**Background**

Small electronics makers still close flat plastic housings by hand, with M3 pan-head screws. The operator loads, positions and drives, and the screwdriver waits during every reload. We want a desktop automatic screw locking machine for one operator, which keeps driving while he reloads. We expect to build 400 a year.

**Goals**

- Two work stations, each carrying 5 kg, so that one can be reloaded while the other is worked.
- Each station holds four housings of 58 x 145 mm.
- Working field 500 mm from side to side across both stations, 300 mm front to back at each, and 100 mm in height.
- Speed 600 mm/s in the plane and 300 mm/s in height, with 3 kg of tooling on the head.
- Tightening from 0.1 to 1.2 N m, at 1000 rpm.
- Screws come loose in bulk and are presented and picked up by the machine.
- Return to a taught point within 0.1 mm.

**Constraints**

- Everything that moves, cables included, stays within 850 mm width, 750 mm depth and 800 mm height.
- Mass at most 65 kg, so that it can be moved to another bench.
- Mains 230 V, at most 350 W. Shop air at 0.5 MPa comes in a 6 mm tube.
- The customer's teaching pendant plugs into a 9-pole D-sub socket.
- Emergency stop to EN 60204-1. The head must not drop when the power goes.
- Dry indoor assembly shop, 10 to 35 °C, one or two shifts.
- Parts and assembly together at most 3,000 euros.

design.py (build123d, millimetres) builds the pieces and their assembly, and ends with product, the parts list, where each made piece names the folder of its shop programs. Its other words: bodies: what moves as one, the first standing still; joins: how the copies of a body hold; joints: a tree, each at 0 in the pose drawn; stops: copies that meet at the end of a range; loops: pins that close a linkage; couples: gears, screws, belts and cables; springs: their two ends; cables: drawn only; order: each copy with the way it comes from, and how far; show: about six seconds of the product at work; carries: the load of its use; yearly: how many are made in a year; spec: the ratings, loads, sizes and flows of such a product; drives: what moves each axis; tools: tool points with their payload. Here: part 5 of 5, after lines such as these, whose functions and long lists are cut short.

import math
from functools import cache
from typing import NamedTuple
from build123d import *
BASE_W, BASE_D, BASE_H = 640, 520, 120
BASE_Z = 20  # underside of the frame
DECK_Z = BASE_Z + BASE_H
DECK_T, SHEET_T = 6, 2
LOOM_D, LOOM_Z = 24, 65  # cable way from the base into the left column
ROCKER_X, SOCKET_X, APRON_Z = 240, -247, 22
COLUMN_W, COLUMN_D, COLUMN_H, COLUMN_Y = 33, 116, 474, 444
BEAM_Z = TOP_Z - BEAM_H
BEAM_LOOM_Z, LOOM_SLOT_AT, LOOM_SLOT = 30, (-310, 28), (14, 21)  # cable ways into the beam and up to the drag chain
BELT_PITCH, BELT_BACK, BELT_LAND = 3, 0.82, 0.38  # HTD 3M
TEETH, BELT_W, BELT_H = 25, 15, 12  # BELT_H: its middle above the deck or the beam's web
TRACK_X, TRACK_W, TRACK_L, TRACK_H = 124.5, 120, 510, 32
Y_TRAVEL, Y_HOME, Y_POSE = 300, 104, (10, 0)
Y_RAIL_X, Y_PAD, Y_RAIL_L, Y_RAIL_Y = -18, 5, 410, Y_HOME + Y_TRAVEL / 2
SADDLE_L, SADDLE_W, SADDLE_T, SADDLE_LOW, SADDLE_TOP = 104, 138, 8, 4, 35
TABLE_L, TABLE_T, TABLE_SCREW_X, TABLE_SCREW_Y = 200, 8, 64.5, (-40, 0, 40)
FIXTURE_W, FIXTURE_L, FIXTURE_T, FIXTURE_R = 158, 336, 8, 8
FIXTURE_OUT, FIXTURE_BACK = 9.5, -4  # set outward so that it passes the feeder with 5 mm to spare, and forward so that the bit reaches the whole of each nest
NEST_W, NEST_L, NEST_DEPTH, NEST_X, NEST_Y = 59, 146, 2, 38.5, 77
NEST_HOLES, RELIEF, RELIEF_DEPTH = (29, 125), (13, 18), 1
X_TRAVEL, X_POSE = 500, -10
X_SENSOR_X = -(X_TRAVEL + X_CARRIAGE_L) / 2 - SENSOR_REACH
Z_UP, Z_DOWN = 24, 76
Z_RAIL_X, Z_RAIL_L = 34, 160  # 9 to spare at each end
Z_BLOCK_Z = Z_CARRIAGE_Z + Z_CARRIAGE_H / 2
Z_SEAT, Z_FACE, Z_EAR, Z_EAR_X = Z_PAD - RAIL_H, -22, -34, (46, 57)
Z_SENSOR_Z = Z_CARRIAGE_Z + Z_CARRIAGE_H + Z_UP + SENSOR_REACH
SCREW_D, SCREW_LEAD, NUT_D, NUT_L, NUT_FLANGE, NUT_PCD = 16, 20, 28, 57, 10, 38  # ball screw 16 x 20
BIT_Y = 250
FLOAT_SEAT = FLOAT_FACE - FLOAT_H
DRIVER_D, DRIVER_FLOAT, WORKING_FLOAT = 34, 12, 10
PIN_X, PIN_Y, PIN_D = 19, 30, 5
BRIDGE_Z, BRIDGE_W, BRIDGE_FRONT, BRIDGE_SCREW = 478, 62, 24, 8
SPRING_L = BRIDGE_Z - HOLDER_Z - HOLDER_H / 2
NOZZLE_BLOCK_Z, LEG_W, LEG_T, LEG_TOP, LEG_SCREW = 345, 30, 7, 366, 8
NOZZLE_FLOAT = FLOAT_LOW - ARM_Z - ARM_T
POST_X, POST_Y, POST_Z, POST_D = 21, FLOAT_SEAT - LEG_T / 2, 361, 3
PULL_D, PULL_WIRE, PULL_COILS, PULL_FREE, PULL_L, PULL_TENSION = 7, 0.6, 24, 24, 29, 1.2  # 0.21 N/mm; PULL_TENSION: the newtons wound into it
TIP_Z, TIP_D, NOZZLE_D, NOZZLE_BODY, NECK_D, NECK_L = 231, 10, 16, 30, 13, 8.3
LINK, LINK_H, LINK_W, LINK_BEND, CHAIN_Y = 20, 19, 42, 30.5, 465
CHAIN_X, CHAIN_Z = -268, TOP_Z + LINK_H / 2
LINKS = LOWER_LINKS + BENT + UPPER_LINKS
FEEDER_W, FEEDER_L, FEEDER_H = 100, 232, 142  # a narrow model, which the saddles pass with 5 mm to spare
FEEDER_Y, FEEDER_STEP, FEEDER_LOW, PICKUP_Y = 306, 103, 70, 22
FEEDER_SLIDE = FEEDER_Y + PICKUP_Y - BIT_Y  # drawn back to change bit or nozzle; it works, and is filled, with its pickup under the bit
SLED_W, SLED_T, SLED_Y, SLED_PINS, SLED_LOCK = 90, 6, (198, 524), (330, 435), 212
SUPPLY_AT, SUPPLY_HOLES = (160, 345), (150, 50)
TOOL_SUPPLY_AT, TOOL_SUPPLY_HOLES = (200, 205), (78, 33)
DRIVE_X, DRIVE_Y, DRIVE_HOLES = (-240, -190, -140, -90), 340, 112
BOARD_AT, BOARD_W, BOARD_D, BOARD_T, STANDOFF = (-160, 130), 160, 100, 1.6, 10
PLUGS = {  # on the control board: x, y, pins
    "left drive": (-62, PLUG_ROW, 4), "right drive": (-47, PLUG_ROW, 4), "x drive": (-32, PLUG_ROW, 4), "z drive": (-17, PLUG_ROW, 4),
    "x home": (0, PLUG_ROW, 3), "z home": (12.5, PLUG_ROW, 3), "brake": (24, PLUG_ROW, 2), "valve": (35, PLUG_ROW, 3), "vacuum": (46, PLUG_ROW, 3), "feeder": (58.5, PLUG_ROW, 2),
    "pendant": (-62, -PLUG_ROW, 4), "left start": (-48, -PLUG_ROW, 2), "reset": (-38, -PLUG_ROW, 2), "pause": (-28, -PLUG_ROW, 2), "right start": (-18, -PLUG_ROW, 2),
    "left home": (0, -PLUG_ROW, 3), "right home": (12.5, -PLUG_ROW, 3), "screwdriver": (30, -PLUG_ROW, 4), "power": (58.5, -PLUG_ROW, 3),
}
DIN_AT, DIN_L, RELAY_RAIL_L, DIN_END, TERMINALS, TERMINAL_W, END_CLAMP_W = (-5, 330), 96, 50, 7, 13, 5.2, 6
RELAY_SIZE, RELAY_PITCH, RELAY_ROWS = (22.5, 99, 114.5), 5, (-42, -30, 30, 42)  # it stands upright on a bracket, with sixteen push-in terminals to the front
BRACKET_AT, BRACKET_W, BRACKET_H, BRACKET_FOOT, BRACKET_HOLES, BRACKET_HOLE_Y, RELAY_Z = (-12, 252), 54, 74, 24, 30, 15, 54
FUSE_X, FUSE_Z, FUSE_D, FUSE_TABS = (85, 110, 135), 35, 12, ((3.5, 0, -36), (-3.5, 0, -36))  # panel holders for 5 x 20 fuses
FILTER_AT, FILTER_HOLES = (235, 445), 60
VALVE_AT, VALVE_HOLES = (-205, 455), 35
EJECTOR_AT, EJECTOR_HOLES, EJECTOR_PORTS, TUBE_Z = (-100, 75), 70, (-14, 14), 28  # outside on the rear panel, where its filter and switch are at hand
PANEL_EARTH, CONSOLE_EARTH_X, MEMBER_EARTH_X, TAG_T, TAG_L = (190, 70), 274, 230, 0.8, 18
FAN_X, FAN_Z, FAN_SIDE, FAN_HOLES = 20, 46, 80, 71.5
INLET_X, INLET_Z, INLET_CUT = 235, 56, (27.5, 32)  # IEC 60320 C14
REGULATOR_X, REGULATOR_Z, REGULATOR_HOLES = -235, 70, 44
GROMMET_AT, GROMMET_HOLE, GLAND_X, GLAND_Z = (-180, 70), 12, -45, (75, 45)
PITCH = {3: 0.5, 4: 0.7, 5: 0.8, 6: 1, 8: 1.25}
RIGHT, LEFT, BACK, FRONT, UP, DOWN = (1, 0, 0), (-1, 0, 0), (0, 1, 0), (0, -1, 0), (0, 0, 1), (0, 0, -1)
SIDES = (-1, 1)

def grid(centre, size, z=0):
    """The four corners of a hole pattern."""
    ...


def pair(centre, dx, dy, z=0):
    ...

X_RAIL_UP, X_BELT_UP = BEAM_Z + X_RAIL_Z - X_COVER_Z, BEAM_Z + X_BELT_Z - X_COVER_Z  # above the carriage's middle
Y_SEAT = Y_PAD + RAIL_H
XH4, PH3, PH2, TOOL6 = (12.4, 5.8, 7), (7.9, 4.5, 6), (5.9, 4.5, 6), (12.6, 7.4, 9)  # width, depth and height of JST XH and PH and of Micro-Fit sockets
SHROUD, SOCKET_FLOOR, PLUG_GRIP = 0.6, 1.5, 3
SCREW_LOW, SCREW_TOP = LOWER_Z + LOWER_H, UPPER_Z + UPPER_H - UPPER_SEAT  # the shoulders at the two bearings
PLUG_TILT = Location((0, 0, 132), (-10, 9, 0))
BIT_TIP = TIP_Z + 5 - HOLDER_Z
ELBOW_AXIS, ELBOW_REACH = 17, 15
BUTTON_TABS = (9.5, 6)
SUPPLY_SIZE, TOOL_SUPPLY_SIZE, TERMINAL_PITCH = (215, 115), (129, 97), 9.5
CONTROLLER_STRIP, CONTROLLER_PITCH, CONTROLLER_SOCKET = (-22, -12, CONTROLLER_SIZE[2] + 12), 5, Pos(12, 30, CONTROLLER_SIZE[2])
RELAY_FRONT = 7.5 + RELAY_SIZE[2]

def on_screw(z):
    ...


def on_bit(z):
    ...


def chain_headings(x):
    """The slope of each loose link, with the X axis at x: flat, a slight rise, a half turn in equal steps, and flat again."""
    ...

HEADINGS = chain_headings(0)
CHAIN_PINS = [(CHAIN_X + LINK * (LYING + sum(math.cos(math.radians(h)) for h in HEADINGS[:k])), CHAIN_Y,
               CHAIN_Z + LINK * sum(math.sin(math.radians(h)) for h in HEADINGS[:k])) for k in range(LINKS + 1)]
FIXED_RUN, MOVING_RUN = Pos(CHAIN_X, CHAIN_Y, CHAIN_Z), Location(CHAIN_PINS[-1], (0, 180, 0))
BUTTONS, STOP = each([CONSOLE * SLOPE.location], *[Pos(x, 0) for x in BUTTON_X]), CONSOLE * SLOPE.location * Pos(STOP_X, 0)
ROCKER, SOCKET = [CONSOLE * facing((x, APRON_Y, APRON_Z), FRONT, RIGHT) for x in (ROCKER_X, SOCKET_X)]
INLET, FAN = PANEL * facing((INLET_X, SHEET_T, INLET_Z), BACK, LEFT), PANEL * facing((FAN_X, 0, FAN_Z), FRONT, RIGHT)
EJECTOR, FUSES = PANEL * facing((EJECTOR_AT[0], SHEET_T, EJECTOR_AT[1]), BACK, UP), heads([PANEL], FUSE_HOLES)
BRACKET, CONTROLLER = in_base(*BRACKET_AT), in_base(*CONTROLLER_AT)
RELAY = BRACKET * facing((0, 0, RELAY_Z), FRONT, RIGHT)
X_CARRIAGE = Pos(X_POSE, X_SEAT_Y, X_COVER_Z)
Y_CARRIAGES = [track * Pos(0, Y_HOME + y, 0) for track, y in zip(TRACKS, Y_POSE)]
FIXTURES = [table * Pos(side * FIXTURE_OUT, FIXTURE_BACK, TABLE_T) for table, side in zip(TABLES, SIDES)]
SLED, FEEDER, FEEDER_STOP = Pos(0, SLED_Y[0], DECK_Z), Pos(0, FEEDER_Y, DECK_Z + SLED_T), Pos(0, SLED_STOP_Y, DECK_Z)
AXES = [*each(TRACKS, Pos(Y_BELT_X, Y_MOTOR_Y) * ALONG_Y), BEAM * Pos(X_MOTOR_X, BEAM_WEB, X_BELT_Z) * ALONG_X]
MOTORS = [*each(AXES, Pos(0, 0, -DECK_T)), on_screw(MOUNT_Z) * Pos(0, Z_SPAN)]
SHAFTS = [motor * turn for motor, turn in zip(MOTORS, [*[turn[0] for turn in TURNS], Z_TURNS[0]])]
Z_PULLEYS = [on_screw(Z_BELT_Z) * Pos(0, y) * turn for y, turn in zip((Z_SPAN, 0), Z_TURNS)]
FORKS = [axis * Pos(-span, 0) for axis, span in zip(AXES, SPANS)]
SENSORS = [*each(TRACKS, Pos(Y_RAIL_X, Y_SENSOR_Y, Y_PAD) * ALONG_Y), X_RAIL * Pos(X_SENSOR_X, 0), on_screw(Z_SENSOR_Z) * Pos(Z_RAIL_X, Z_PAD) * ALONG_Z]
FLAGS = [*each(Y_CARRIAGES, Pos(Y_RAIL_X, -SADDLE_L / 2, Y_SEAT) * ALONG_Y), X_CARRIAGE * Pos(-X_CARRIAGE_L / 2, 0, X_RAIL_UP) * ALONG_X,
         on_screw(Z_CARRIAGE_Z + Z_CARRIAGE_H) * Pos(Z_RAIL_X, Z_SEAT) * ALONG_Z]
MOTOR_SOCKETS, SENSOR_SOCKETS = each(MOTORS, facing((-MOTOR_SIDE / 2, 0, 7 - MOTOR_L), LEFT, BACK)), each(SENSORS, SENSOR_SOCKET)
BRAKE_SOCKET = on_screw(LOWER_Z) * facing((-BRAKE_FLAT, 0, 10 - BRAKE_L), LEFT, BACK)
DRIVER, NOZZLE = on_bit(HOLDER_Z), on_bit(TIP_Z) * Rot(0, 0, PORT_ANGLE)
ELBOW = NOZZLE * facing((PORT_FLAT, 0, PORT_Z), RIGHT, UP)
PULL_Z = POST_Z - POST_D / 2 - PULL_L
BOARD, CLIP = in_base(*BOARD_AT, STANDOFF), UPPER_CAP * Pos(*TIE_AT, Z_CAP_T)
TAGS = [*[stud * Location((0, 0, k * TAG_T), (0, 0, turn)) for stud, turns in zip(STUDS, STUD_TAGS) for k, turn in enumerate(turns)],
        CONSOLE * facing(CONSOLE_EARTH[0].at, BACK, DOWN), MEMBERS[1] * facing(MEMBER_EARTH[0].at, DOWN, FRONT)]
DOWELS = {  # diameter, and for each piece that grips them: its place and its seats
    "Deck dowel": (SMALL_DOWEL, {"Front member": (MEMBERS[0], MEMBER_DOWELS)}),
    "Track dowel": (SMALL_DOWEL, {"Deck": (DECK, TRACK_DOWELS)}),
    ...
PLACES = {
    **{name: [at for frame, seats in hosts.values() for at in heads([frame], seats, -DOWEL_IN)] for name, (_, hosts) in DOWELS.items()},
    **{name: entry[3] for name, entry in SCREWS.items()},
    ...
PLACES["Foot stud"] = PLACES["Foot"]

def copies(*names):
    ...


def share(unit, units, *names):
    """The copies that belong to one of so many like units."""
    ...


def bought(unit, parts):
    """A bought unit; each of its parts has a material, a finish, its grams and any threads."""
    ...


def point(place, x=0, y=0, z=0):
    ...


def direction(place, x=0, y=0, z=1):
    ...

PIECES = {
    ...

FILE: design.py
    **bought("vacuum ejector with filter and vacuum switch 24 V", {"Ejector": ("PBT and aluminium", "light grey plastic", 90)}),
}

BELT_AXES = ("left table", "right table", "x")
BELTS = ("Left belt-1", "Right belt-1", "X belt-1")
DRIVER_PARTS = ("Screwdriver body", "Screwdriver lever", "Screwdriver bail", "Screwdriver nose", "Screwdriver socket", "Screwdriver plug")
FEEDER_PARTS = ("Feeder case", "Feeder escapement", "Feeder fittings", "Feeder counter", "Feeder display", "Feeder lid")
LEAD_BUSHES = {"Deck": copies("Lead bush")[:2], "Beam": copies("Lead bush")[2:3], "Z housing": copies("Lead bush")[3:]}
CLINCHED = {"Floor": [*copies("Clinch nut")[:-6], *copies("Small clinch nut", "Standoff"), *copies("Earth stud")[:-1]],
            "Relay bracket": copies("Clinch nut")[-6:-4], "Rear panel": [*copies("Clinch nut")[-4:], *copies("Earth stud")[-1:]]}
LINK_BODIES = [f"chain {k + 1}" for k in range(LINKS)]
BUTTON_BODIES = ("left start", "reset", "pause", "right start")


def belt_grip(k):
    return [*share(k, 3, "Belt block", "Belt jaw", "Jaw screw"), *share(k, 4, "Home flag", "Flag screw")]


BODIES = {
    "frame": ["Deck-1"],
    **{BELT_AXES[k]: [*share(k, 2, "Y carriage", "Y rail block", "Y block screw", "Y clamp screw", "Table plate", "Table screw", "Fixture", "Fixture dowel", "Fixture screw"), *belt_grip(k)] for k in (0, 1)},
    "x": [*copies("X carriage", "X rail block", "X block screw", "X clamp screw", "Z housing", "Housing screw", "Z rail", "Z rail screw", "Lower cap", "Upper cap", "Z cap screw", "Z cover", "Z cover screw",
                  "Upper bearing block", "Lower bearing block", "Bearing block screw", "Thrust bearing outer ring", "Lower bearing outer ring", "Bearing retainer", "Retainer screw", "Brake", "Brake screw",
                  "Motor plate", "Motor plate screw", "Motor box", "Motor box screw", "Box grommet", "Z belt", "Cable clip", "Clip screw", "Spare clip screw", "Chain moving run",
                  "Housing dowel", "Z bumper", "Brake socket", "Brake plug"),
          *belt_grip(2), *share(3, 4, "Motor stator", "Motor end caps", "Motor socket", "Motor plug", "Motor screw", "Home sensor", "Sensor plug", "Sensor screw"),
          *share(2, 3, "Bumper"), *share(1, 2, "Chain screw"), *LEAD_BUSHES["Z housing"]],
    "z": [*copies("Z carriage", "Z rail block", "Z block screw", "Ball nut", "Ball nut screw", "Slide plate", "Slide plate screw", "Float plate", "Float plate screw", "Float rail", "Float rail screw",
                  "Float rest", "Rest screw", "Spring bridge", "Bridge screw", "Float spring", "Pull spring", "Slide plate dowel", "Float plate dowel"), "Spring post-1", *share(3, 4, "Home flag", "Flag screw")],
    "driver": [*copies("Driver holder", "Holder screw", "Clamp cap", "Pinch screw", "Guide pin", "Float stop screw", "Float stop nut", *DRIVER_PARTS), "Float block-1"],
    "nozzle": [*copies("Nozzle leg", "Leg screw", "Nozzle arm", "Arm screw", "Nozzle", "Nozzle set screw", "Arm set screw", "Guide bush", "Air elbow"), "Float block-2", "Spring post-2"],
    "spindle": copies("Screwdriver chuck", "Bit"),
    **{f"{axis} motor": [f"Motor shaft-{k + 1}", f"Pulley-{k + 1}", f"Pulley set screw-{k + 1}"] for k, axis in enumerate(BELT_AXES)},
    **{f"{axis} idler": share(k, 3, "Idler", "Idler bearing outer ring") for k, axis in enumerate(BELT_AXES)},
    "z motor": ["Motor shaft-4", "Z pulley-1", "Pulley set screw-4"],
    "ball screw": [*copies("Ball screw", "Thrust bearing inner ring", "Lower bearing inner ring", "Lock nut", "Key", "Brake disc"), "Z pulley-2", "Pulley set screw-5"],
    **{body: [link] for body, link in zip(LINK_BODIES, copies("Chain link"))},
    "feeder": copies("Feeder plate", "Feeder screw", *FEEDER_PARTS),
    "feeder lock": copies("Thumb screw"),
    **{body: [button] for body, button in zip(BUTTON_BODIES, copies("Button"))},
    "stop button": copies("Stop head"), "rocker": copies("Rocker"), "fan": copies("Fan rotor"),
}

JOINS = [
    *[[f"Idler pin-{k + 1}", f"Idler fork-{k + 1}", "press"] for k in range(3)],
    *[[dowel, f"{host}-1", "press"] for name, (_, hosts) in DOWELS.items() for k, host in enumerate(hosts) for dowel in share(k, len(hosts), name)],
    *[[ring_copy, f"Idler-{k + 1}", "press"] for k in range(3) for ring_copy in share(k, 3, "Idler bearing outer ring")],
    *[[dowel, f"Table plate-{k + 1}", "press"] for k in (0, 1) for dowel in share(k, 2, "Fixture dowel")],
    *[[dowel, "Deck-1", "press"] for dowel in copies("Feeder dowel")],
    ["Lower bearing inner ring-1", "Ball screw-1", "press"],
    ["Guide bush-1", "Nozzle-1", "press"],
    ["Lower loom bush-1", "Left column-1", "snap"], ["Upper loom bush-1", "Left column-1", "snap"], ["Box grommet-1", "Motor box-1", "snap"],
    *[[bush, f"{wall}-1", "press"] for wall, bushes in LEAD_BUSHES.items() for bush in bushes],
    *[[part, f"{sheet}-1", "press"] for sheet, parts in CLINCHED.items() for part in parts],
    ["Clamp cap-1", "Screwdriver body-1", "clamp"], ["Driver holder-1", "Screwdriver body-1", "clamp"],
    ["Screwdriver chuck-1", "Bit-1", "snap"],
    ["Rocker housing-1", "Console-1", "snap"], ["Mains inlet-1", "Rear panel-1", "snap"],
    *[[grommet, "Rear panel-1", "snap"] for grommet in copies("Grommet")],
    *[[part, rail, "snap"] for k, (unit, rail) in enumerate((("Terminal row-1", "DIN rail-1"), ("Safety relay-1", "Relay rail-1"))) for part in (unit, *share(k, 2, "End clamp"))],
    *[[*mates, "snap"] for mates in zip(copies("Motor plug", "Sensor plug", "Brake plug", "Controller plug"), copies("Motor socket", "Home sensor", "Brake socket", "Screwdriver controller"))],
]


def joint(kind, moves, on, at, axis, span=None, **more):
    return {"name": moves, "type": kind, "on": on, "moves": moves, "at": at, "axis": list(axis), **({"range": list(span)} if span else {}), **more}


X_RANGE = (-X_TRAVEL / 2 - X_POSE, X_TRAVEL / 2 - X_POSE)
Y_RANGES = [(-y, Y_TRAVEL - y) for y in Y_POSE]
UNLOCKED, UNSCREWED = 180, 360 * DECK_T / PITCH[5]

JOINTS = [
    *[joint("slide", BELT_AXES[k], "frame", point(Y_CARRIAGES[k], Y_RAIL_X, 0, Y_SEAT), BACK, Y_RANGES[k]) for k in (0, 1)],
    joint("slide", "x", "frame", point(X_CARRIAGE, z=X_RAIL_UP), RIGHT, X_RANGE),
    joint("slide", "z", "x", point(on_screw(Z_BLOCK_Z), y=Z_SEAT), UP, (-Z_DOWN, Z_UP)),
    joint("slide", "driver", "z", point(DRIVER, y=FLOAT_SEAT), UP, (0, DRIVER_FLOAT)),
    joint("slide", "nozzle", "z", point(on_bit(NOZZLE_BLOCK_Z), y=FLOAT_SEAT), UP, (0, NOZZLE_FLOAT)),
    joint("hinge", "spindle", "driver", point(DRIVER, z=-75), DOWN),
    *[joint("hinge", f"{axis} motor", "frame", point(MOTORS[k]), direction(MOTORS[k])) for k, axis in enumerate(BELT_AXES)],
    *[joint("hinge", f"{axis} idler", "frame", point(FORKS[k], z=BELT_H), direction(FORKS[k])) for k, axis in enumerate(BELT_AXES)],
    joint("hinge", "z motor", "x", point(MOTORS[3]), UP),
    joint("hinge", "ball screw", "x", point(on_screw(SCREW_TOP)), UP),
    *[joint("hinge", body, on, [round(v, 3) for v in pin], FRONT, (round(before - own, 3), round(before - own + LINK_BEND, 3)), limp=True)
      for body, on, pin, own, before in zip(LINK_BODIES, ["frame", *LINK_BODIES], CHAIN_PINS, HEADINGS, [0, *HEADINGS])],
    joint("screw", "feeder lock", "frame", [0, SLED_LOCK, DECK_Z], UP, (0, UNSCREWED), pitch=PITCH[5], comes_out=True),
    joint("slide", "feeder", "frame", [0, SLED_PINS[0], DECK_Z], FRONT, (0, FEEDER_SLIDE), after={"feeder lock": UNLOCKED}, holds_by=["Thumb screw-1", "Feeder plate-1"]),
    *[joint("slide", body, "frame", point(at, z=2), direction(at, z=-1), (0, 2.5)) for body, at in zip(BUTTON_BODIES, BUTTONS)],
    joint("slide", "stop button", "frame", point(STOP, z=6), direction(STOP, z=-1), (0, 4), holds_by=["Stop head-1", "Stop body-1"]),
    joint("hinge", "rocker", "frame", point(ROCKER, z=1), direction(ROCKER, 0, 1, 0), (0, 16), holds_by=["Rocker-1", "Rocker housing-1"]),
    joint("hinge", "fan", "frame", point(FAN), direction(FAN)),
]


def stops(name, span, first, second):
    return [{"joint": name, "at": at, "between": list(between)} for at, between in zip(span, (first, second))]


STOPS = [
    *[stop for k in (0, 1) for stop in stops(BELT_AXES[k], Y_RANGES[k], *[(f"Y carriage-{k + 1}", bumper) for bumper in share(k, 3, "Bumper")])],
    *stops("x", X_RANGE, *[("X carriage-1", bumper) for bumper in copies("X bumper")]),
    *[stop for lower, upper in zip(copies("Z bumper"), share(2, 3, "Bumper")) for stop in stops("z", (-Z_DOWN, Z_UP), ("Z carriage-1", lower), ("Z carriage-1", upper))],
    *stops("driver", (0, DRIVER_FLOAT), ("Guide pin-1", "Spring bridge-1"), ("Float stop screw-1", "Spring bridge-1")),
    *stops("nozzle", (0, NOZZLE_FLOAT), ("Float block-2", "Float rest-1"), ("Nozzle arm-1", "Float rest-1")),
    *stops("feeder", (0, FEEDER_SLIDE), ("Feeder plate-1", "Feeder dowel-1"), ("Feeder plate-1", "Feeder stop screw-1")),
]

COUPLES = [
    *[{"follows": f"{axis} motor", "drive": axis, "ratio": 360 / (TEETH * BELT_PITCH), "between": [f"Pulley-{k + 1}", f"Belt jaw-{k + 1}"], "belt": BELTS[k]} for k, axis in enumerate(BELT_AXES)],
    *[{"follows": f"{axis} idler", "drive": f"{axis} motor", "between": [f"Idler-{k + 1}", f"Pulley-{k + 1}"], "belt": BELTS[k]} for k, axis in enumerate(BELT_AXES)],
    {"follows": "ball screw", "drive": "z", "ratio": -360 / SCREW_LEAD, "between": ["Ball screw-1", "Ball nut-1"], "unit": True},
    {"follows": "z motor", "drive": "ball screw", "between": ["Z pulley-1", "Z pulley-2"], "belt": "Z belt-1"},
]

# The steppers give 1.2 N m at rest, 0.6 N m at the belt axes' 480 rpm and 0.45 N m at Z's 900 rpm; the ball screw passes on 90 % of it, less the belt's drag.
# The controller ramps X and the tables at 2.5 m/s2: X with its payload then asks 34 N, a third of the force at rest and two thirds of that at full speed.
DRIVES = [
    *[{"joint": axis, "by": [f"Motor stator-{k + 1}", f"Motor shaft-{k + 1}"], "rated": 50, "peak": 100, "speed": 600} for k, axis in enumerate(BELT_AXES)],
    {"joint": "z", "by": ["Motor stator-4", "Motor shaft-4"], "rated": 110, "peak": 300, "speed": 300, "brake": True},
    {"joint": "spindle", "by": ["Screwdriver body-1", "Screwdriver chuck-1"], "rated": 0.6, "peak": 1.2, "speed": 6000},
    {"joint": "fan", "by": ["Fan frame-1", "Fan rotor-1"], "rated": 0.003, "peak": 0.005, "speed": 18000},
]


ARCH = "arch"  # from here on the cable stands free, and passes through its points


def route(d, *corners):
    """Points along a line of corners, each rounded to the cable's bend radius. A name among them is the body that carries those after it."""
    body, marks, free = "frame", [], math.inf
    for corner in corners:
        if corner == ARCH:
            free = len(marks)
        elif isinstance(corner, str):
            body = corner
        else:
            marks.append((body, Vector(corner)))
    legs = [b - a for (_, a), (_, b) in zip(marks, marks[1:])]
    points = [(*marks[0], legs[0])]
    for k, (before, after) in enumerate(zip(legs, legs[1:])):
        body, corner = marks[k + 1]
        reach = max(3.5 * d * math.tan(math.radians(before.get_angle(after)) / 2), 0.25 * min(before.length, after.length, 40))
        if marks[k][0] == body == marks[k + 2][0] and k + 1 < free:
            points += [(body, corner - before.normalized() * reach, before), (body, corner + after.normalized() * reach, after)]
        else:  # in a free arch, or at its end
            points.append((body, corner, before.normalized() + after.normalized()))
    return [[body, [round(v, 2) for v in at], [round(v, 3) for v in way.normalized()]] for body, at, way in [*points, (*marks[-1], legs[-1])]]


def cable(d, finish, *corners):
    return {"d": d, "finish": finish, "through": route(d, *corners)}


def bridge(d, finish, start, end, height, *between):
    """Up from one terminal, along at this height, and down to another."""
    return cable(d, finish, start, *[(*p[:2], height) for p in (start, *between, end)], end)


def riser(y, z):
    """One lane from the base, up the left column and into the beam."""
    x = -(BASE_W + COLUMN_W) / 2 + z
    return [(-265, COLUMN_Y + y, BASE_Z + LOOM_Z + z), (x, COLUMN_Y + y, BASE_Z + LOOM_Z + z), (x, COLUMN_Y + y, BEAM_Z + BEAM_LOOM_Z - z)]


def head_cable(d, finish, start, lane, y, out, end):
    """From the base to the head: up the riser, round a loop in the beam, and through the drag chain at y, and out from its middle."""
    x, low, y = LOOM_SLOT_AT[0] - 2.5 - out, CHAIN_Z - 43, CHAIN_Y + y
    loop = [(-250, *riser(*lane)[-1][1:]), (-250, y + 2, low), (x, y, low), (x, y, CHAIN_Z + out), (CHAIN_PINS[0][0] - LINK / 2, y, CHAIN_Z + out)]
    links = [[body, point(at, LINK / 2, y - CHAIN_Y, out), direction(at, *RIGHT)] for body, at in zip(LINK_BODIES, PLACES["Chain link"])]
    leaving = point(MOVING_RUN, LINK / 2, y - CHAIN_Y, out)
    return {"d": d, "finish": finish, "through": [*route(d, *start, *riser(*lane), *loop), *links, *route(d, "x", leaving, (end[0][0], *leaving[1:]), *end)]}


def plug(name, z=BOARD_T):
    return tuple(point(BOARD, *PLUGS[name][:2], z))


def board_pin(name, k):
    x, y, pins = PLUGS[name]
    return tuple(point(BOARD, x + 2.5 * (k - (pins - 1) / 2), y, BOARD_T))


def plug_end(at, size, out=0):
    """Where the lead leaves the plug in this socket, or so far behind it."""
    return point(at, z=size[2] + PLUG_GRIP + out)


def above(p, z):
    return (*p[:2], z)


def supply_screw(k):
    return (SUPPLY_AT[0] - SUPPLY_SIZE[0] / 2 + 8.5, SUPPLY_AT[1] + TERMINAL_PITCH * (4 - k), BASE_Z + 20)


def tool_screw(k):
    return (TOOL_SUPPLY_AT[0] - TOOL_SUPPLY_SIZE[0] / 2 + 8.5, TOOL_SUPPLY_AT[1] + TERMINAL_PITCH * (3 - k), BASE_Z + 20)


def controller_screw(k):
    x, y, z = CONTROLLER_STRIP
    return point(CONTROLLER, x, y + CONTROLLER_PITCH * (2.5 - k), z - 4)


def terminal(number, side):
    return (DIN_AT[0] + TERMINAL_W * (number - (TERMINALS + 1) / 2), DIN_AT[1] + 11 * side, BASE_Z + 38)


RELAY_MARKS = ("S11", "S12", "S21", "S22", "S33", "S34", "43", "44", "17", "18", "27", "28", "A1", "A2", "33", "34")


def relay_lead(mark, height=0, from_rear=False):
    """A wire's last corners and its end in this terminal of the safety relay. At a height, it comes from the left to the upper rows and from the right to the lower."""
    line, k = divmod(RELAY_MARKS.index(mark), 4)
    corner, end = [point(RELAY, RELAY_PITCH * (k - 1.5), RELAY_ROWS[line], RELAY_FRONT + out) for out in (12 + 4 * k, -4)]
    lane = BRACKET_AT[0] - math.copysign(40, RELAY_ROWS[line])
    return [*[(lane, BRACKET_AT[1] + 10, height)] * from_rear, *[(lane, corner[1], height)] * bool(height), corner, end]


def relay_wire(finish, start, mark, height):
    return cable(2.6, finish, start, above(start, height), *relay_lead(mark, height, start[1] > BRACKET_AT[1]))


def fuse_lead(k, tab):
    """The end of a fuse holder's tab, and the first corner of its wire."""
    x, y, z = FUSE_TABS[tab]
    return [point(FUSES[k], x, y, z - out) for out in (0, 14)]


def tag_lead(k):
    """The end of an earth tag's barrel, and the first corner of its wire."""
    return [point(TAGS[k], TAG_L + out, 0, 2.2) for out in (0, 11)]


def drive_plug(k, y):
    return (DRIVE_X[k] - 7, DRIVE_Y + y, BASE_Z + 75)


def ejector_tube(k, y):
    """From a port of the ejector down, through its grommet, and as far as y into the base."""
    port = point(EJECTOR, -10, EJECTOR_PORTS[k], 20)
    return [port, above(port, BASE_Z + TUBE_Z), (port[0], y, BASE_Z + TUBE_Z)]


def switch_lead(at, x, y, depth, *rest):
    """From a tab behind the console into the base, and on."""
    bend = point(at, x, y, -depth - 12)
    return cable(1.6, "black plastic", point(at, x, y, -depth), bend, (bend[0], 20, bend[2]), *rest)


LIVE, NEUTRAL, EARTH, PLUS, SHEATH, TUBE = "brown plastic", "blue plastic", "#9bb81c plastic", "red plastic", "black rubber", "clear"
CORES, TRAY = ((LIVE, 1), (NEUTRAL, -1)), 110.5  # TRAY: the height at which cables cross the drives
PANEL_Y = BASE_D + SHEET_T

# Supply rails
#   230 V, 2 A: inlet with T 4 A fuse > two-pole rocker > line filter > power supply and screwdriver supply; 1.5 mm2 cores.
#       Earth: inlet > its own stud, on a bare land of the floor; from three more such studs one wire each to both supplies, the line filter,
#       the rear panel, the console and the frame.
#   24 V, 14.6 A, from the power supply to three fuses in the rear panel (1.5 mm2), and 0 V to terminals 8 to 12.
#   24 V control, behind T 2 A, on terminals 5 to 7: fan 0.1 A, safety relay 0.1 A, and the control board, whose 1.1 A fuse passes 0.3 A
#       to its own circuits, the sensors and the valve (0.1 A).
#   24 V tables, 3.9 A, behind T 5 A and the relay's delayed path 17-18, on terminals 1 and 2: two stepper drives of 1.7 A, and the feeder (0.5 A).
#   24 V head, 3.4 A, behind T 5 A and delayed path 27-28, on terminals 3 and 4: the stepper drives of X and Z.
#   24 V safe, 0.3 A, from the control rail by path 33-34 and the board's 0.5 A fuse: the brake and the screwdriver's start signal. No capacitor holds it up,
#       and the coil has a suppressor in place of a diode, so the brake closes 15 ms after a stop; the head has then sunk less than 1 mm.
#   30 V, 2.5 A, from the screwdriver supply by path 43-44: the screwdriver controller, and from its socket the screwdriver.
#   5 V, 0.5 A and 3.3 V, made on the control board: step signals, pendant port, processor.
# Stop: the button opens both channels of the safety relay (S11-S12, S21-S22), and with them paths 33-34 and 43-44 at once, and 17-18 and 27-28
#   0.5 s later, when the controller has ramped X and the tables down. All four close again only when the button is
#   released and Reset is pressed and let go; Reset's second contact lies on S33-S34.
# Motors: left table, right table, X and Z each have a 4.2 A stepper drive and a cable of 4 x 0.5 mm2 (2.8 A); the drives take step, direction and enable
#   from the board by 4 x 0.25 mm2. There are no encoders: each return to a home sensor checks the step count.
# Board outputs: Z brake and air valve (2 x 0.25 mm2), screwdriver start (four wires, with its torque signal).
# Board inputs: four home sensors and the vacuum switch (3 cores each), feeder ready (by terminal 13), four buttons (two wires each),
#   the safe rail as stop status, pendant (4 cores).
# Motors, sensors, brake and screwdriver each have a keyed plug at their own end, and each lead has a plug that passes every hole on its way.
# The fan hangs on the terminal row. Z motor, brake, Z sensor, screwdriver and vacuum tube run through the left column, the beam and the drag chain.
CABLES = [
    # mains
    *[cable(2.6, colour, point(INLET, 7 * side, 3, -32), (INLET_X - 7 * side, 474, 79), (280 + 2 * side, 450, 79 - 2 * side), (280 + 2 * side, 40, 79 - 2 * side),
            (ROCKER_X - 1, 10, 72 + 2 * side), (ROCKER_X - 1 - 2 * side, -14.7, 72 + 2 * side), (ROCKER_X - 1, -14.7, 42 + 5.5 * side), point(ROCKER, -1, 5.5 * side, -26)) for colour, side in CORES],
    *[cable(2.6, colour, point(ROCKER, 9, 5.5 * side, -26), (ROCKER_X + 9, -14.7, 42 + 5.5 * side), (ROCKER_X + 9 - 2 * side, -14.7, 67 + 2 * side), (ROCKER_X + 9, 10, 67 + 2 * side), (278, 40, 60 + 2 * side), (278, 430, 60 + 2 * side),
            (FILTER_AT[0] + 10 * side, 495 - 4 * side, 60), (FILTER_AT[0] + 10 * side, 495 - 4 * side, 38), (FILTER_AT[0] + 10 * side, FILTER_AT[1] + 32, 38)) for colour, side in CORES],
    *[bridge(2.6, colour, (FILTER_AT[0] + 10 * side, FILTER_AT[1] - 30, 38.4), supply_screw(k), 62 + 3 * k) for k, (colour, side) in enumerate(CORES)],
    *[bridge(2.6, colour, supply_screw(k), tool_screw(k), 56 + 3 * k) for k, colour in enumerate((LIVE, NEUTRAL))],
    cable(2.6, EARTH, point(INLET, 0, 7, -32), (INLET_X, 478, 83), above(tag_lead(0)[1], 60), *tag_lead(0)[::-1]),
    cable(2.6, EARTH, *tag_lead(1), above(tag_lead(1)[1], 76), above(supply_screw(2), 76), supply_screw(2)),
    cable(2.6, EARTH, *tag_lead(2), above(tag_lead(7)[1], 26), tag_lead(7)[0]),
    cable(2.6, EARTH, *tag_lead(3), (CONSOLE_EARTH_X, 30, 23), *tag_lead(8)[::-1]),
    cable(2.6, EARTH, *tag_lead(4), (250, 140, 100), *tag_lead(9)[::-1]),
    *[cable(2.6, EARTH, *tag_lead(k), above(tag_lead(k)[1], 58), above(end, 58), end) for k, end in ((5, (FILTER_AT[0], FILTER_AT[1] - 30, 38.4)), (6, tool_screw(2)))],
    # 24 V, 30 V and the stop circuit
    *[cable(3, PLUS, *fuse_lead(k, 0), above(supply_screw(6 + k), 64 + 3 * k), supply_screw(6 + k)) for k in range(3)], bridge(3, SHEATH, supply_screw(5), terminal(12, 1), 80),
    *[cable(2.6, PLUS, *fuse_lead(k, 1), (45, 420, 99 + 3 * k), *relay_lead(mark, 99 + 3 * k, True)) for k, mark in enumerate(("17", "27"))],
    cable(2.6, PLUS, *fuse_lead(2, 1), (60, 425, 76), above(terminal(7, 1), 76), terminal(7, 1)),
    *[relay_wire(finish, terminal(number, -1), mark, height) for finish, number, mark, height in
      ((PLUS, 1, "18", 93), (PLUS, 3, "28", 96), (PLUS, 6, "A1", 105), (PLUS, 7, "33", 108), (SHEATH, 9, "A2", 111))],
    *[bridge(4, SHEATH, terminal(1 + k, 1), drive_plug(k, 12), TRAY) for k in range(4)],
    *[bridge(1.6, finish, terminal(number, -1), board_pin("power", k), 104) for finish, number, k in ((PLUS, 5, 0), (SHEATH, 8, 1))],
    relay_wire(PLUS, board_pin("power", 2), "34", 116),
    relay_wire(PLUS, tool_screw(5), "43", 88), relay_wire(PLUS, controller_screw(0), "44", 84), bridge(2.6, SHEATH, tool_screw(3), controller_screw(1), 78),
    cable(3, SHEATH, terminal(6, 1), above(terminal(6, 1), 106), (FAN_X + 52, 480, 106), (FAN_X + 52, BASE_D - 12, 80), (FAN_X + FAN_SIDE / 2, BASE_D - 12, 80)),
    *[switch_lead(STOP, x, y, 34, (20, 70 - 3 * k, 50), *relay_lead(RELAY_MARKS[k])) for k, (x, y, _) in enumerate(grid((0, 0), (7, 7)))],
    *[switch_lead(BUTTONS[1], x, y, 37, (5, 70, 60 + x), *relay_lead(mark)) for mark, (x, y, _) in zip(("S33", "S34"), pair((0, -BUTTON_TABS[1] / 2), BUTTON_TABS[0], 0))],
    # signals
    *[switch_lead(at, x, y, 37, (board_pin(name, n)[0], 55 + 3 * k, 62), above(board_pin(name, n), 62), board_pin(name, n))
      for k, (name, at) in enumerate(zip(BUTTON_BODIES, BUTTONS)) for n, (x, y, _) in enumerate(pair((0, BUTTON_TABS[1] / 2), BUTTON_TABS[0], 0))],
    cable(3.5, SHEATH, point(SOCKET, z=-8), point(SOCKET, z=-26), (SOCKET_X, -24, 70), (SOCKET_X, 15, 70), above(plug("pendant"), 70), plug("pendant")),
    *[bridge(3.5, SHEATH, plug(f"{name} drive"), drive_plug(k, -26), TRAY) for k, name in enumerate(("left", "right", "x", "z"))],
    *[cable(2.6, SHEATH, plug_end(at, PH3), above(point(at), 50), (point(at)[0] - 70, 62, 50), above(plug(name), 75), plug(name))
      for at, name in zip(SENSOR_SOCKETS, ("left home", "right home"))],  # with slack to lift the deck
    *[bridge(1.6, SHEATH, board_pin("screwdriver", k), controller_screw(2 + k), 88, (30, 92 - 2 * k)) for k in range(4)],
    *[cable(1.6, colour, board_pin("valve", k), above(board_pin("valve", k), 60),
            (-115 + 2 * side, 220, 40), (-115 + 2 * side, VALVE_AT[1] - 9 + 2 * side, 29), (VALVE_AT[0] + 62, VALVE_AT[1] - 9 + 2 * side, 29)) for k, (colour, side) in enumerate(zip((PLUS, "black plastic"), SIDES))],
    cable(4, SHEATH, plug("vacuum"), above(plug("vacuum"), 80), (-60, 265, 80), (-55, 400, 80), (GLAND_X, 480, BASE_Z + GLAND_Z[1]), (GLAND_X, PANEL_Y + 70, BASE_Z + GLAND_Z[1]),
          point(EJECTOR, 0, 9, 70), point(EJECTOR, 0, 9, 52)),
    bridge(1.6, SHEATH, board_pin("feeder", 0), terminal(13, -1), 100),
    cable(4, SHEATH, terminal(2, -1), above(terminal(2, -1), 95), (GLAND_X, 440, BASE_Z + GLAND_Z[0]), (GLAND_X, PANEL_Y + 34, BASE_Z + GLAND_Z[0]),
          (-60, PANEL_Y + 50, 130), (-65, PANEL_Y + 70, 175), "feeder", (0, FEEDER_Y + FEEDER_L + 25, 172), point(FEEDER, 0, FEEDER_L, 24)),
    # Y and X motors, X sensor
    *[cable(4.2, SHEATH, drive_plug(k, 32), above(drive_plug(k, 32), TRAY), above(plug_end(at, XH4, 50), TRAY), plug_end(at, XH4, 18), plug_end(at, XH4)) for k, at in enumerate(MOTOR_SOCKETS[:2])],
    cable(4.2, SHEATH, drive_plug(2, 32), above(drive_plug(2, 32), TRAY), (-175, 425, TRAY), (-215, COLUMN_Y + 3.5, 79), *riser(3.5, -6), (200, COLUMN_Y + 3.5, 431),
          plug_end(MOTOR_SOCKETS[2], XH4, 22), plug_end(MOTOR_SOCKETS[2], XH4)),
    cable(2.6, SHEATH, plug("x home"), above(plug("x home"), 79), (-165, 260, 79), (-165, COLUMN_Y - 3.5, 79), *riser(-3.5, -6), (-285, COLUMN_Y - 3.5, 431), (-285, 445, 467),
          (X_SENSOR_X, 445, 467), plug_end(SENSOR_SOCKETS[2], PH3)),
    # the head
    head_cable(4.2, SHEATH, [drive_plug(3, 32), above(drive_plug(3, 32), TRAY), (-165, 415, TRAY), (-215, COLUMN_Y - 7, 85)], (-7, 0), 13.6, 0,
               [(-100, CHAIN_Y + 13.6, 540), (-100, 396, 528), plug_end(MOTOR_SOCKETS[3], XH4)]),
    head_cable(2.6, SHEATH, [plug("brake"), above(plug("brake"), 91), (-165, 260, 91), (-165, COLUMN_Y - 3.5, 91)], (-3.5, 6), -1, -1.5,
               [(-90, 393, 534), (-58, 393, 534), (X_POSE - Z_RAIL_X, 383, Z_SENSOR_Z), (X_POSE - Z_RAIL_X, 346, Z_SENSOR_Z), (-63.5, 346, Z_SENSOR_Z), (-63.5, 346, 370),
                plug_end(BRAKE_SOCKET, PH2, 18), plug_end(BRAKE_SOCKET, PH2)]),
    head_cable(2.6, SHEATH, [plug("z home"), above(plug("z home"), 86), (-162, 260, 86), (-162, COLUMN_Y + 3.5, 91)], (3.5, 6), -1, 1.5,
               [(-85, 400, 534), (-58, 400, 534), (-48, 412, 518.3), (X_POSE + Z_RAIL_X, 412, 518.3), (X_POSE + Z_RAIL_X, 412, Z_SENSOR_Z), plug_end(SENSOR_SOCKETS[3], PH3)]),
    # the screwdriver's lead arches 185 mm from the clip to its plug, 25 more than the bottom of the Z stroke takes
    head_cable(5, SHEATH, [*[plug_end(CONTROLLER * CONTROLLER_SOCKET, TOOL6, out) for out in (0, 22)], (100, 415, 82), (-50, 420, 70), (-150, 420, 68), (-220, COLUMN_Y + 7, 85)], (7, 0), 9, 0,
               [(-88, 466, 630), (17, 445, 626), ARCH, (16, 400, 622), (18, 376, 622), (30, 353, 625), (55, 323, 625), (60, 294, 631), (41, 274, 642), (20, 267, 645),
                "driver", point(DRIVER * PLUG_TILT, z=65)]),
    # air: regulator > valve > ejector; vacuum: ejector > nozzle. The tube stays in the drag chain as far as its end, and its spare length loops behind it
    cable(6, TUBE, (REGULATOR_X + 15, PANEL_Y + 21, 90), (GROMMET_AT[0], PANEL_Y + 21, 90), (GROMMET_AT[0], 496, 90), (VALVE_AT[0], 496, 29), (VALVE_AT[0], VALVE_AT[1] + 6.5, 29)),
    cable(6, TUBE, (VALVE_AT[0] - 8, VALVE_AT[1] - 24.5, 29), (VALVE_AT[0] - 8, 396, 29), (-132, 410, 44), *ejector_tube(0, 508)[::-1]),
    head_cable(6, TUBE, [*ejector_tube(1, 432), (-150, 428, 60), (-225, COLUMN_Y, 85)], (0, 0), 3.3, 0,
               [(-104, 535, 594), ARCH, (20, 535, 594), (60, 535, 594), (88, 515, 602), (76, 487, 616), (40, 458, 618), (13, 415, 619), (10, 378, 624), (22, 340, 635), (32, 300, 645), (22, 264, 647),
                "driver", (-7, 244, 627), (-32, 235, 560), (-41, 235, 480), "nozzle", (-27, 233.4, 305), point(ELBOW, 3, 0, ELBOW_AXIS)]),
]


def put(what, way=None, travel=40, **more):
    """One step of the assembly; way: where the copies come from."""
    return {"put": copies(what) if isinstance(what, str) else what, **({"from": list(way), "travel": travel} if way else {}), **more}


def opposed(what, ways, travel=40):
    """Half of the copies come from one way, the others from the second."""
    what = copies(what) if isinstance(what, str) else what
    return [put(what[k * len(what) // 2:(k + 1) * len(what) // 2], way, travel) for k, way in enumerate(ways)]


def group(name, steps, way, travel):
    """Built on the bench, and put in as one."""
    return [{"group": name, "steps": steps}, put([f"@{name}"], way, travel)]


def motor_steps(k, pulley):
    """The pulley goes on before the motor is mounted."""
    return [put(share(k, 4, "Motor stator", "Motor end caps", "Motor shaft", "Motor socket")), put([pulley], direction(SHAFTS[k])), put([f"Pulley set screw-{k + 1}"], direction(SHAFTS[k], 1, 0, 0), 12)]


def motor_plug(k):
    return put(share(k, 4, "Motor plug"), direction(MOTOR_SOCKETS[k]), 15)


def belt_steps(k):
    """Motor, tensioner, belt and clamp of one belt axis. The idler is pinned in its fork on the bench; its bearings are pressed by their outer rings."""
    up, back, ahead, inward = [direction(AXES[k], *way) for way in (UP, DOWN, RIGHT, BACK)]
    rings = [share(2 * k + n, 6, "Idler bearing inner ring", "Idler bearing outer ring") for n in (0, 1)]
    idler = [put(share(k, 3, "Idler")), put(rings[0], back, 15), put(share(k, 3, "Idler sleeve"), up, 25), put(rings[1], up, 15)]
    tensioner = [put(share(k, 3, "Idler fork")), *group(f"idler {k + 1}", idler, ahead, 50), put(share(k, 3, "Idler pin"), up, 30),
                 *[put(share(k, 3, name), direction(AXES[k], *LEFT), 25) for name in ("Tension anchor", "Draw screw")]]
    return [*group(f"motor {k + 1}", motor_steps(k, f"Pulley-{k + 1}"), back, 130), put(share(k, 4, "Motor screw"), back, 70),
            *group(f"tensioner {k + 1}", tensioner, up, 50), put(share(k, 3, "Anchor screw", "Fork screw"), up), put([BELTS[k]], in_place="threaded"),
            put(share(k, 3, "Belt jaw"), up), put(share(k, 3, "Belt block"), up), put(share(k, 3, "Jaw screw"), inward, 15)]


def sensor_steps(k):
    """The lead comes up through the hole, and is plugged in before the sensor is screwed down."""
    sensor = [put(share(k, 4, "Home sensor")), put(share(k, 4, "Sensor plug"), direction(SENSOR_SOCKETS[k]), 15)]
    return [*group(f"sensor {k + 1}", sensor, direction(SENSORS[k]), 40), put(share(k, 4, "Sensor screw"), direction(SENSORS[k]))]


def flag_steps(k):
    return [put(share(k, 4, name), direction(FLAGS[k], *LEFT), 15) for name in ("Home flag", "Flag screw")]


def y_steps(k):
    """One Y axis, on the deck."""
    def part(name):
        return share(k, 2, name)
    carriage = [put(part("Y carriage")), *flag_steps(k)]
    return [put(part("Y track"), UP), put(part("Track screw"), DOWN, 25), put(part("Y rail"), UP), put(part("Y rail screw"), UP), *belt_steps(k), put(part("Y rail block"), FRONT, 170),
            *sensor_steps(k), put(part("Bumper block"), UP), put(part("Bumper block screw"), UP), *opposed(share(k, 3, "Bumper"), (BACK, FRONT), 15),
            *group(f"y carriage {k + 1}", carriage, UP, 50), put(part("Y block screw"), UP), put(part("Y clamp screw"), UP)]


def cover_steps(k):
    return [put(share(k, 2, "Y cover"), UP), *[step for name in ("Y end plate", "End plate screw") for step in opposed(share(k, 2, name), (FRONT, BACK), 20)]]


ACROSS, OUT_OF_SLOPE, INTO_SLOPE = (LEFT, RIGHT), direction(STOP), direction(STOP, z=-1)
CONSOLE_STEPS = [put("Console"), put(copies("Button body", "Button"), OUT_OF_SLOPE, 45), put("Button nut", INTO_SLOPE, 36), put(copies("Stop body", "Stop head"), OUT_OF_SLOPE), put("Stop nut", INTO_SLOPE, 33),
                 put(copies("Rocker housing", "Rocker"), FRONT), put(copies("Pendant socket", "Pendant socket insert"), FRONT), put("Jack screw", FRONT),
                 put(copies("Earth tag")[-2:-1], BACK), put(["Earth screw-1"], BACK)]
DECK_STEPS = [put("Deck"), put(LEAD_BUSHES["Deck"], DOWN, 10), put(copies("Feeder dowel", "Track dowel"), UP), *y_steps(1), *y_steps(0),
              put("Feeder stop", UP), put("Feeder stop bolt", UP), put("Feeder stop screw", FRONT), put("Feeder stop lock", UP)]
BEAM_STEPS = [put("Beam"), *opposed("Beam dowel", ACROSS, 15), put(LEAD_BUSHES["Beam"], BACK, 10), *belt_steps(2), motor_plug(2),
              put("X rail", FRONT), put("X rail screw", FRONT), put("X rail block", LEFT, 380), *sensor_steps(2),
              *group("x carriage", [put("X carriage"), put("Housing dowel", FRONT, 15), *flag_steps(2)], FRONT, 60), put("X block screw", FRONT), put("X clamp screw", FRONT)]
SCREW_STEPS = [put(copies("Ball screw", "Ball nut")), *group("z carriage", [put("Z carriage"), put("Slide plate dowel", FRONT, 15)], UP, 150), put("Ball nut screw", DOWN), *flag_steps(3),
               put("Upper bearing block", UP, 60), put(share(2, 3, "Bumper"), DOWN, 12),
               *[put(share(k, 2, "Thrust bearing inner ring", "Thrust bearing outer ring"), UP, 50) for k in (0, 1)],
               put("Lock nut", UP), put("Bearing retainer", UP), put("Retainer screw", UP), put(["Z pulley-2"], UP), put(["Pulley set screw-5"], direction(Z_PULLEYS[1], *RIGHT), 12),
               put(copies("Lower bearing inner ring", "Lower bearing outer ring"), DOWN), put("Lower bearing block", DOWN), put("Key", direction(Z_PULLEYS[1], *RIGHT), 10),
               put(copies("Brake", "Brake disc", "Brake socket"), DOWN), put("Brake screw", DOWN), put("Z bumper", UP, 15)]
Z_MOTOR_STEPS = [*motor_steps(3, "Z pulley-1"), put("Motor plate", UP), put(share(3, 4, "Motor screw"), DOWN, 70)]
FLOAT_STEPS = [put("Float plate"), put("Float rail", FRONT), put("Float rail screw", FRONT), put("Float block", DOWN, 150), put("Float rest", FRONT), put("Rest screw", FRONT), put(["Spring post-1"], UP, 12),
               put("Driver holder", FRONT), put("Holder screw", FRONT), put("Float stop screw", UP), put("Float stop nut", UP), put("Float spring", UP), put("Spring bridge", UP), put("Bridge screw", FRONT), put("Guide pin", UP, 60),
               put("Nozzle leg", FRONT), put("Leg screw", FRONT), put("Pull spring", UP, 12), put(["Spring post-2"], RIGHT, 15)]
NOZZLE_STEPS = [put("Nozzle"), put("Guide bush", UP, 15), put("Air elbow", direction(ELBOW), 15), put("Nozzle arm", UP, 20), put(copies("Nozzle set screw", "Arm set screw"), RIGHT, 15)]
BRACKET_STEPS = [put("Relay bracket"), put(CLINCHED["Relay bracket"], BACK, 15)]
FLOOR_STEPS = [put("Floor"), put(CLINCHED["Floor"], DOWN, 15),
               put(copies("Power supply", "Power supply terminals", "Screwdriver supply", "Screwdriver supply terminals"), UP), put("Supply screw", DOWN),
               *[put([f"Earth tag-{k}" for k in layer], UP) for layer in ((1, 2, 4, 6), (3, 5, 7))], put(copies("Earth nut")[:-1], UP),
               put(copies("Stepper drive", "Line filter", "Line filter terminals", "Screwdriver controller", "DIN rail", "Air valve"), UP, 90), *group("bracket", BRACKET_STEPS, UP, 90),
               put([*copies("Unit screw", "Bracket screw", "Valve screw"), *share(0, 2, "DIN rail screw")], UP, 90), put("Terminal row", UP, 80),
               put("Relay rail", FRONT), put(share(1, 2, "DIN rail screw"), FRONT), put("Safety relay", FRONT, 140), *opposed("End clamp", (UP, FRONT), 140), put("Control board", UP), put("Board screw", UP)]
PANEL_STEPS = [put("Rear panel"), put(CLINCHED["Rear panel"][:-1], FRONT), put(CLINCHED["Rear panel"][-1:], BACK), put(copies("Earth tag")[-3:-2], FRONT), put(copies("Earth nut")[-1:], FRONT),
               put(copies("Fan frame", "Fan rotor"), FRONT), put("Fan screw", BACK), put("Fan nut", FRONT), put("Mains inlet", BACK), put("Grommet", BACK),
               put(copies("Cable gland", "Drive fuse", "Control fuse"), BACK, 50), put(copies("Gland nut", "Fuse holder nut"), FRONT, 50),
               put(copies("Air regulator", "Ejector"), BACK), put(copies("Regulator screw", "Ejector screw"), BACK)]

# The base stays open until every lead lies on its terminal; the deck, with both Y axes on it, then closes it.
ORDER = [
    put(copies("Left side", "Right side")), *opposed("Column dowel", ACROSS, 15),
    put(copies("Front member", "Middle member", "Rear member"), UP), put("Cross member bolt", DOWN, 25), put("Deck dowel", UP, 15), put(copies("Earth tag")[-1:], DOWN), put(["Earth screw-2"], DOWN),
    *group("console", CONSOLE_STEPS, FRONT, 40), put("Console screw", BACK), *opposed("Cheek", ACROSS), *opposed("Cheek screw", ACROSS),
    put(copies("Foot", "Foot stud"), DOWN, 20), *group("floor", FLOOR_STEPS, DOWN, 130), put("Floor screw", DOWN),
    put("Slot nut", BACK, 130), put("Left column", LEFT), put(share(0, 2, "Column bolt"), LEFT, 50), put("Lower loom bush", RIGHT),
    *group("beam", BEAM_STEPS, RIGHT, 40), put(share(0, 2, "Beam screw", "Long beam screw"), LEFT, 60),
    put("Right column", RIGHT), put(share(1, 2, "Column bolt", "Beam screw", "Long beam screw"), RIGHT, 60), *opposed("X bumper", ACROSS[::-1], 15),
    put("Upper loom bush", RIGHT, 10), put("X cover", FRONT), put("X cover screw", FRONT),
    put("Z housing", FRONT), put("Housing screw", FRONT), put(LEAD_BUSHES["Z housing"], BACK, 10), put("Z rail", FRONT, 50), put("Z rail screw", FRONT, 50), put("Z rail block", UP, 150), *sensor_steps(3),
    *group("ball screw", SCREW_STEPS, FRONT, 60), put("Z block screw", FRONT), put("Bearing block screw", BACK, 20), put("Brake plug", LEFT, 12),
    *group("z motor", Z_MOTOR_STEPS, BACK, 40), put("Motor plate screw", FRONT, 50),
    put("Z belt", in_place="wound"),  # it is looped over both pulleys as the motor plate goes on
    motor_plug(3), put("Motor box", BACK, 70), put("Motor box screw", BACK), put("Box grommet", LEFT, 15),
    put("Lower cap", DOWN, 20), put("Upper cap", UP), *opposed("Z cap screw", (DOWN, UP), 25), put("Z cover", FRONT), put("Z cover screw", FRONT),
    put("Cable clip", UP), put(copies("Clip screw", "Spare clip screw"), UP),
    *group("slide plate", [put("Slide plate"), put("Float plate dowel", FRONT, 15)], FRONT, 40), put("Slide plate screw", FRONT), *group("float", FLOAT_STEPS, FRONT, 40), put("Float plate screw", FRONT),
    put(copies(*DRIVER_PARTS, "Screwdriver chuck"), FRONT, 60), put("Clamp cap", FRONT), put("Pinch screw", FRONT), put("Bit", DOWN, 80),
    *group("nozzle", NOZZLE_STEPS, DOWN, 60), put("Arm screw", DOWN),
    put("Chain moving run", BACK, 50), put(share(1, 2, "Chain screw"), DOWN, 25), put("Chain fixed run", UP, 30), put(share(0, 2, "Chain screw"), UP, 25),
    *[put([link], in_place="opened") for link in copies("Chain link")],  # each link's cheeks spring over the pins of the last
    put("Beam back", BACK), put("Beam back screw", BACK), put("Column cap", UP), put("Column cap screw", UP), put("Controller plug", UP, 15),
    *group("rear panel", PANEL_STEPS, BACK, 50), put("Rear panel screw", BACK),
    {"group": "deck", "steps": [*DECK_STEPS, motor_plug(0), motor_plug(1)]}, put(["@deck"], path=[[0, 0, 65], [0, -600, 0]]), put("Deck screw", UP, 120),
    *cover_steps(0), *cover_steps(1), *[put(name, UP) for name in ("Table plate", "Table screw", "Fixture dowel", "Fixture", "Fixture screw")],
    *group("feeder", [put(copies(*FEEDER_PARTS)), put("Feeder plate", DOWN, 20), put("Feeder screw", DOWN, 20)], UP, 10), put("Thumb screw", UP, 20),
]


def chain_bends(x):
    """The angle of each hinge of the chain, with the X axis at x."""
    turned = [now - drawn for now, drawn in zip(chain_headings(x), HEADINGS)]
    return {body: round(own - before, 3) for body, own, before in zip(LINK_BODIES, turned, [0, *turned])}


def traverse(x0, x1, **tables):
    """A move of X, link by link of the chain; the tables run with it, each from one place to another."""
    steps = math.ceil(abs(x1 - x0) / LINK)
    return [{"move": {"x": x0 + (x1 - x0) * k / steps, **chain_bends(x0 + (x1 - x0) * k / steps), **{f"{name} table": a + (b - a) * k / steps for name, (a, b) in tables.items()}},
             "seconds": 0.06, "steady": True} for k in range(1, steps + 1)]


PICK_Z = DECK_Z + SLED_T + FEEDER_LOW + 4 + 0.5 - TIP_Z

WORK_Z = DECK_Z + SADDLE_TOP + TABLE_T + FIXTURE_T - TIP_Z  # the nozzle meets the work, flush with the fixture
OVER_FEEDER, OVER_NESTS = -X_POSE, [side * (TRACK_X + FIXTURE_OUT + NEST_X) - X_POSE for side in SIDES]
UNDER_BIT = [BIT_Y - Y_HOME - FIXTURE_BACK + NEST_HOLES[1] - y for y in Y_POSE]
TRAVEL_Z = 15  # the screw in the nozzle clears the feeder
PICK = [{"move": {"z": PICK_Z}, "seconds": 0.2}, {"move": {"z": TRAVEL_Z}, "seconds": 0.2}]


def drive_screw(turned):
    stroke = WORKING_FLOAT + 4
    return [{"move": {"z": WORK_Z}, "seconds": 0.3}, {"move": {"z": WORK_Z - stroke, "nozzle": stroke, "driver": WORKING_FLOAT, "spindle": turned}, "seconds": 0.5},
            {"move": {"z": WORK_Z, "nozzle": 0, "driver": 0}, "seconds": 0.1}, {"move": {"z": TRAVEL_Z}, "seconds": 0.3}]


SHOW = [
    {"move": {"feeder lock": UNLOCKED}, "seconds": 0.15}, {"move": {"feeder": FEEDER_SLIDE}, "seconds": 0.4}, {"move": {"feeder lock": 0, "z": TRAVEL_Z}, "seconds": 0.15},
    *traverse(0, OVER_FEEDER), *PICK, *traverse(OVER_FEEDER, OVER_NESTS[1], right=(0, UNDER_BIT[1])), *drive_screw(1080),
    *traverse(OVER_NESTS[1], OVER_FEEDER, right=(UNDER_BIT[1], 0)), *PICK, *traverse(OVER_FEEDER, OVER_NESTS[0], left=(0, UNDER_BIT[0])), *drive_screw(2160),
    *traverse(OVER_NESTS[0], 0, left=(UNDER_BIT[0], 0)),
]

product = {
    "name": "Benchtop twin-table screw-driving robot",
    "yearly": 400,
    "pieces": PIECES,
    "bodies": BODIES,
    "joins": JOINS,
    "joints": JOINTS,
    "stops": STOPS,
    "loops": [{"between": [LINK_BODIES[-1], "x"], "at": point(MOVING_RUN), "axis": list(BACK)}],
    "couples": COUPLES,
    "springs": [{"copy": "Float spring-1", "from": ["driver", point(on_bit(BRIDGE_Z - SPRING_L), PIN_X, PIN_Y)], "to": ["z", point(on_bit(BRIDGE_Z), PIN_X, PIN_Y)]},
                {"copy": "Pull spring-1", "from": ["z", point(on_bit(PULL_Z), POST_X, POST_Y)], "to": ["nozzle", point(on_bit(PULL_Z + PULL_L), POST_X, POST_Y)]}],
    "drives": DRIVES,
    "tools": [{"on": "Bit-1", "at": point(DRIVER, z=BIT_TIP), "payload_kg": 3}, *[{"on": f"Fixture-{k + 1}", "at": point(FIXTURES[k], z=FIXTURE_T), "payload_kg": 5} for k in (0, 1)]],
    "cables": CABLES,
    "order": ORDER,
    "show": SHOW,
    "carries": [{"on": [fixture], "newtons": 50} for fixture in copies("Fixture")],
    "spec": {"grams": 55000,
             "volts": 230, "watts": 350,
             "flows": [{"of": "air", "bar": 0.6, "in": point(NOZZLE, z=1), "out": point(ELBOW, 2, 0, ELBOW_AXIS), "bore": 2}]},  # a vacuum, 0.6 bar under the room's pressure
}
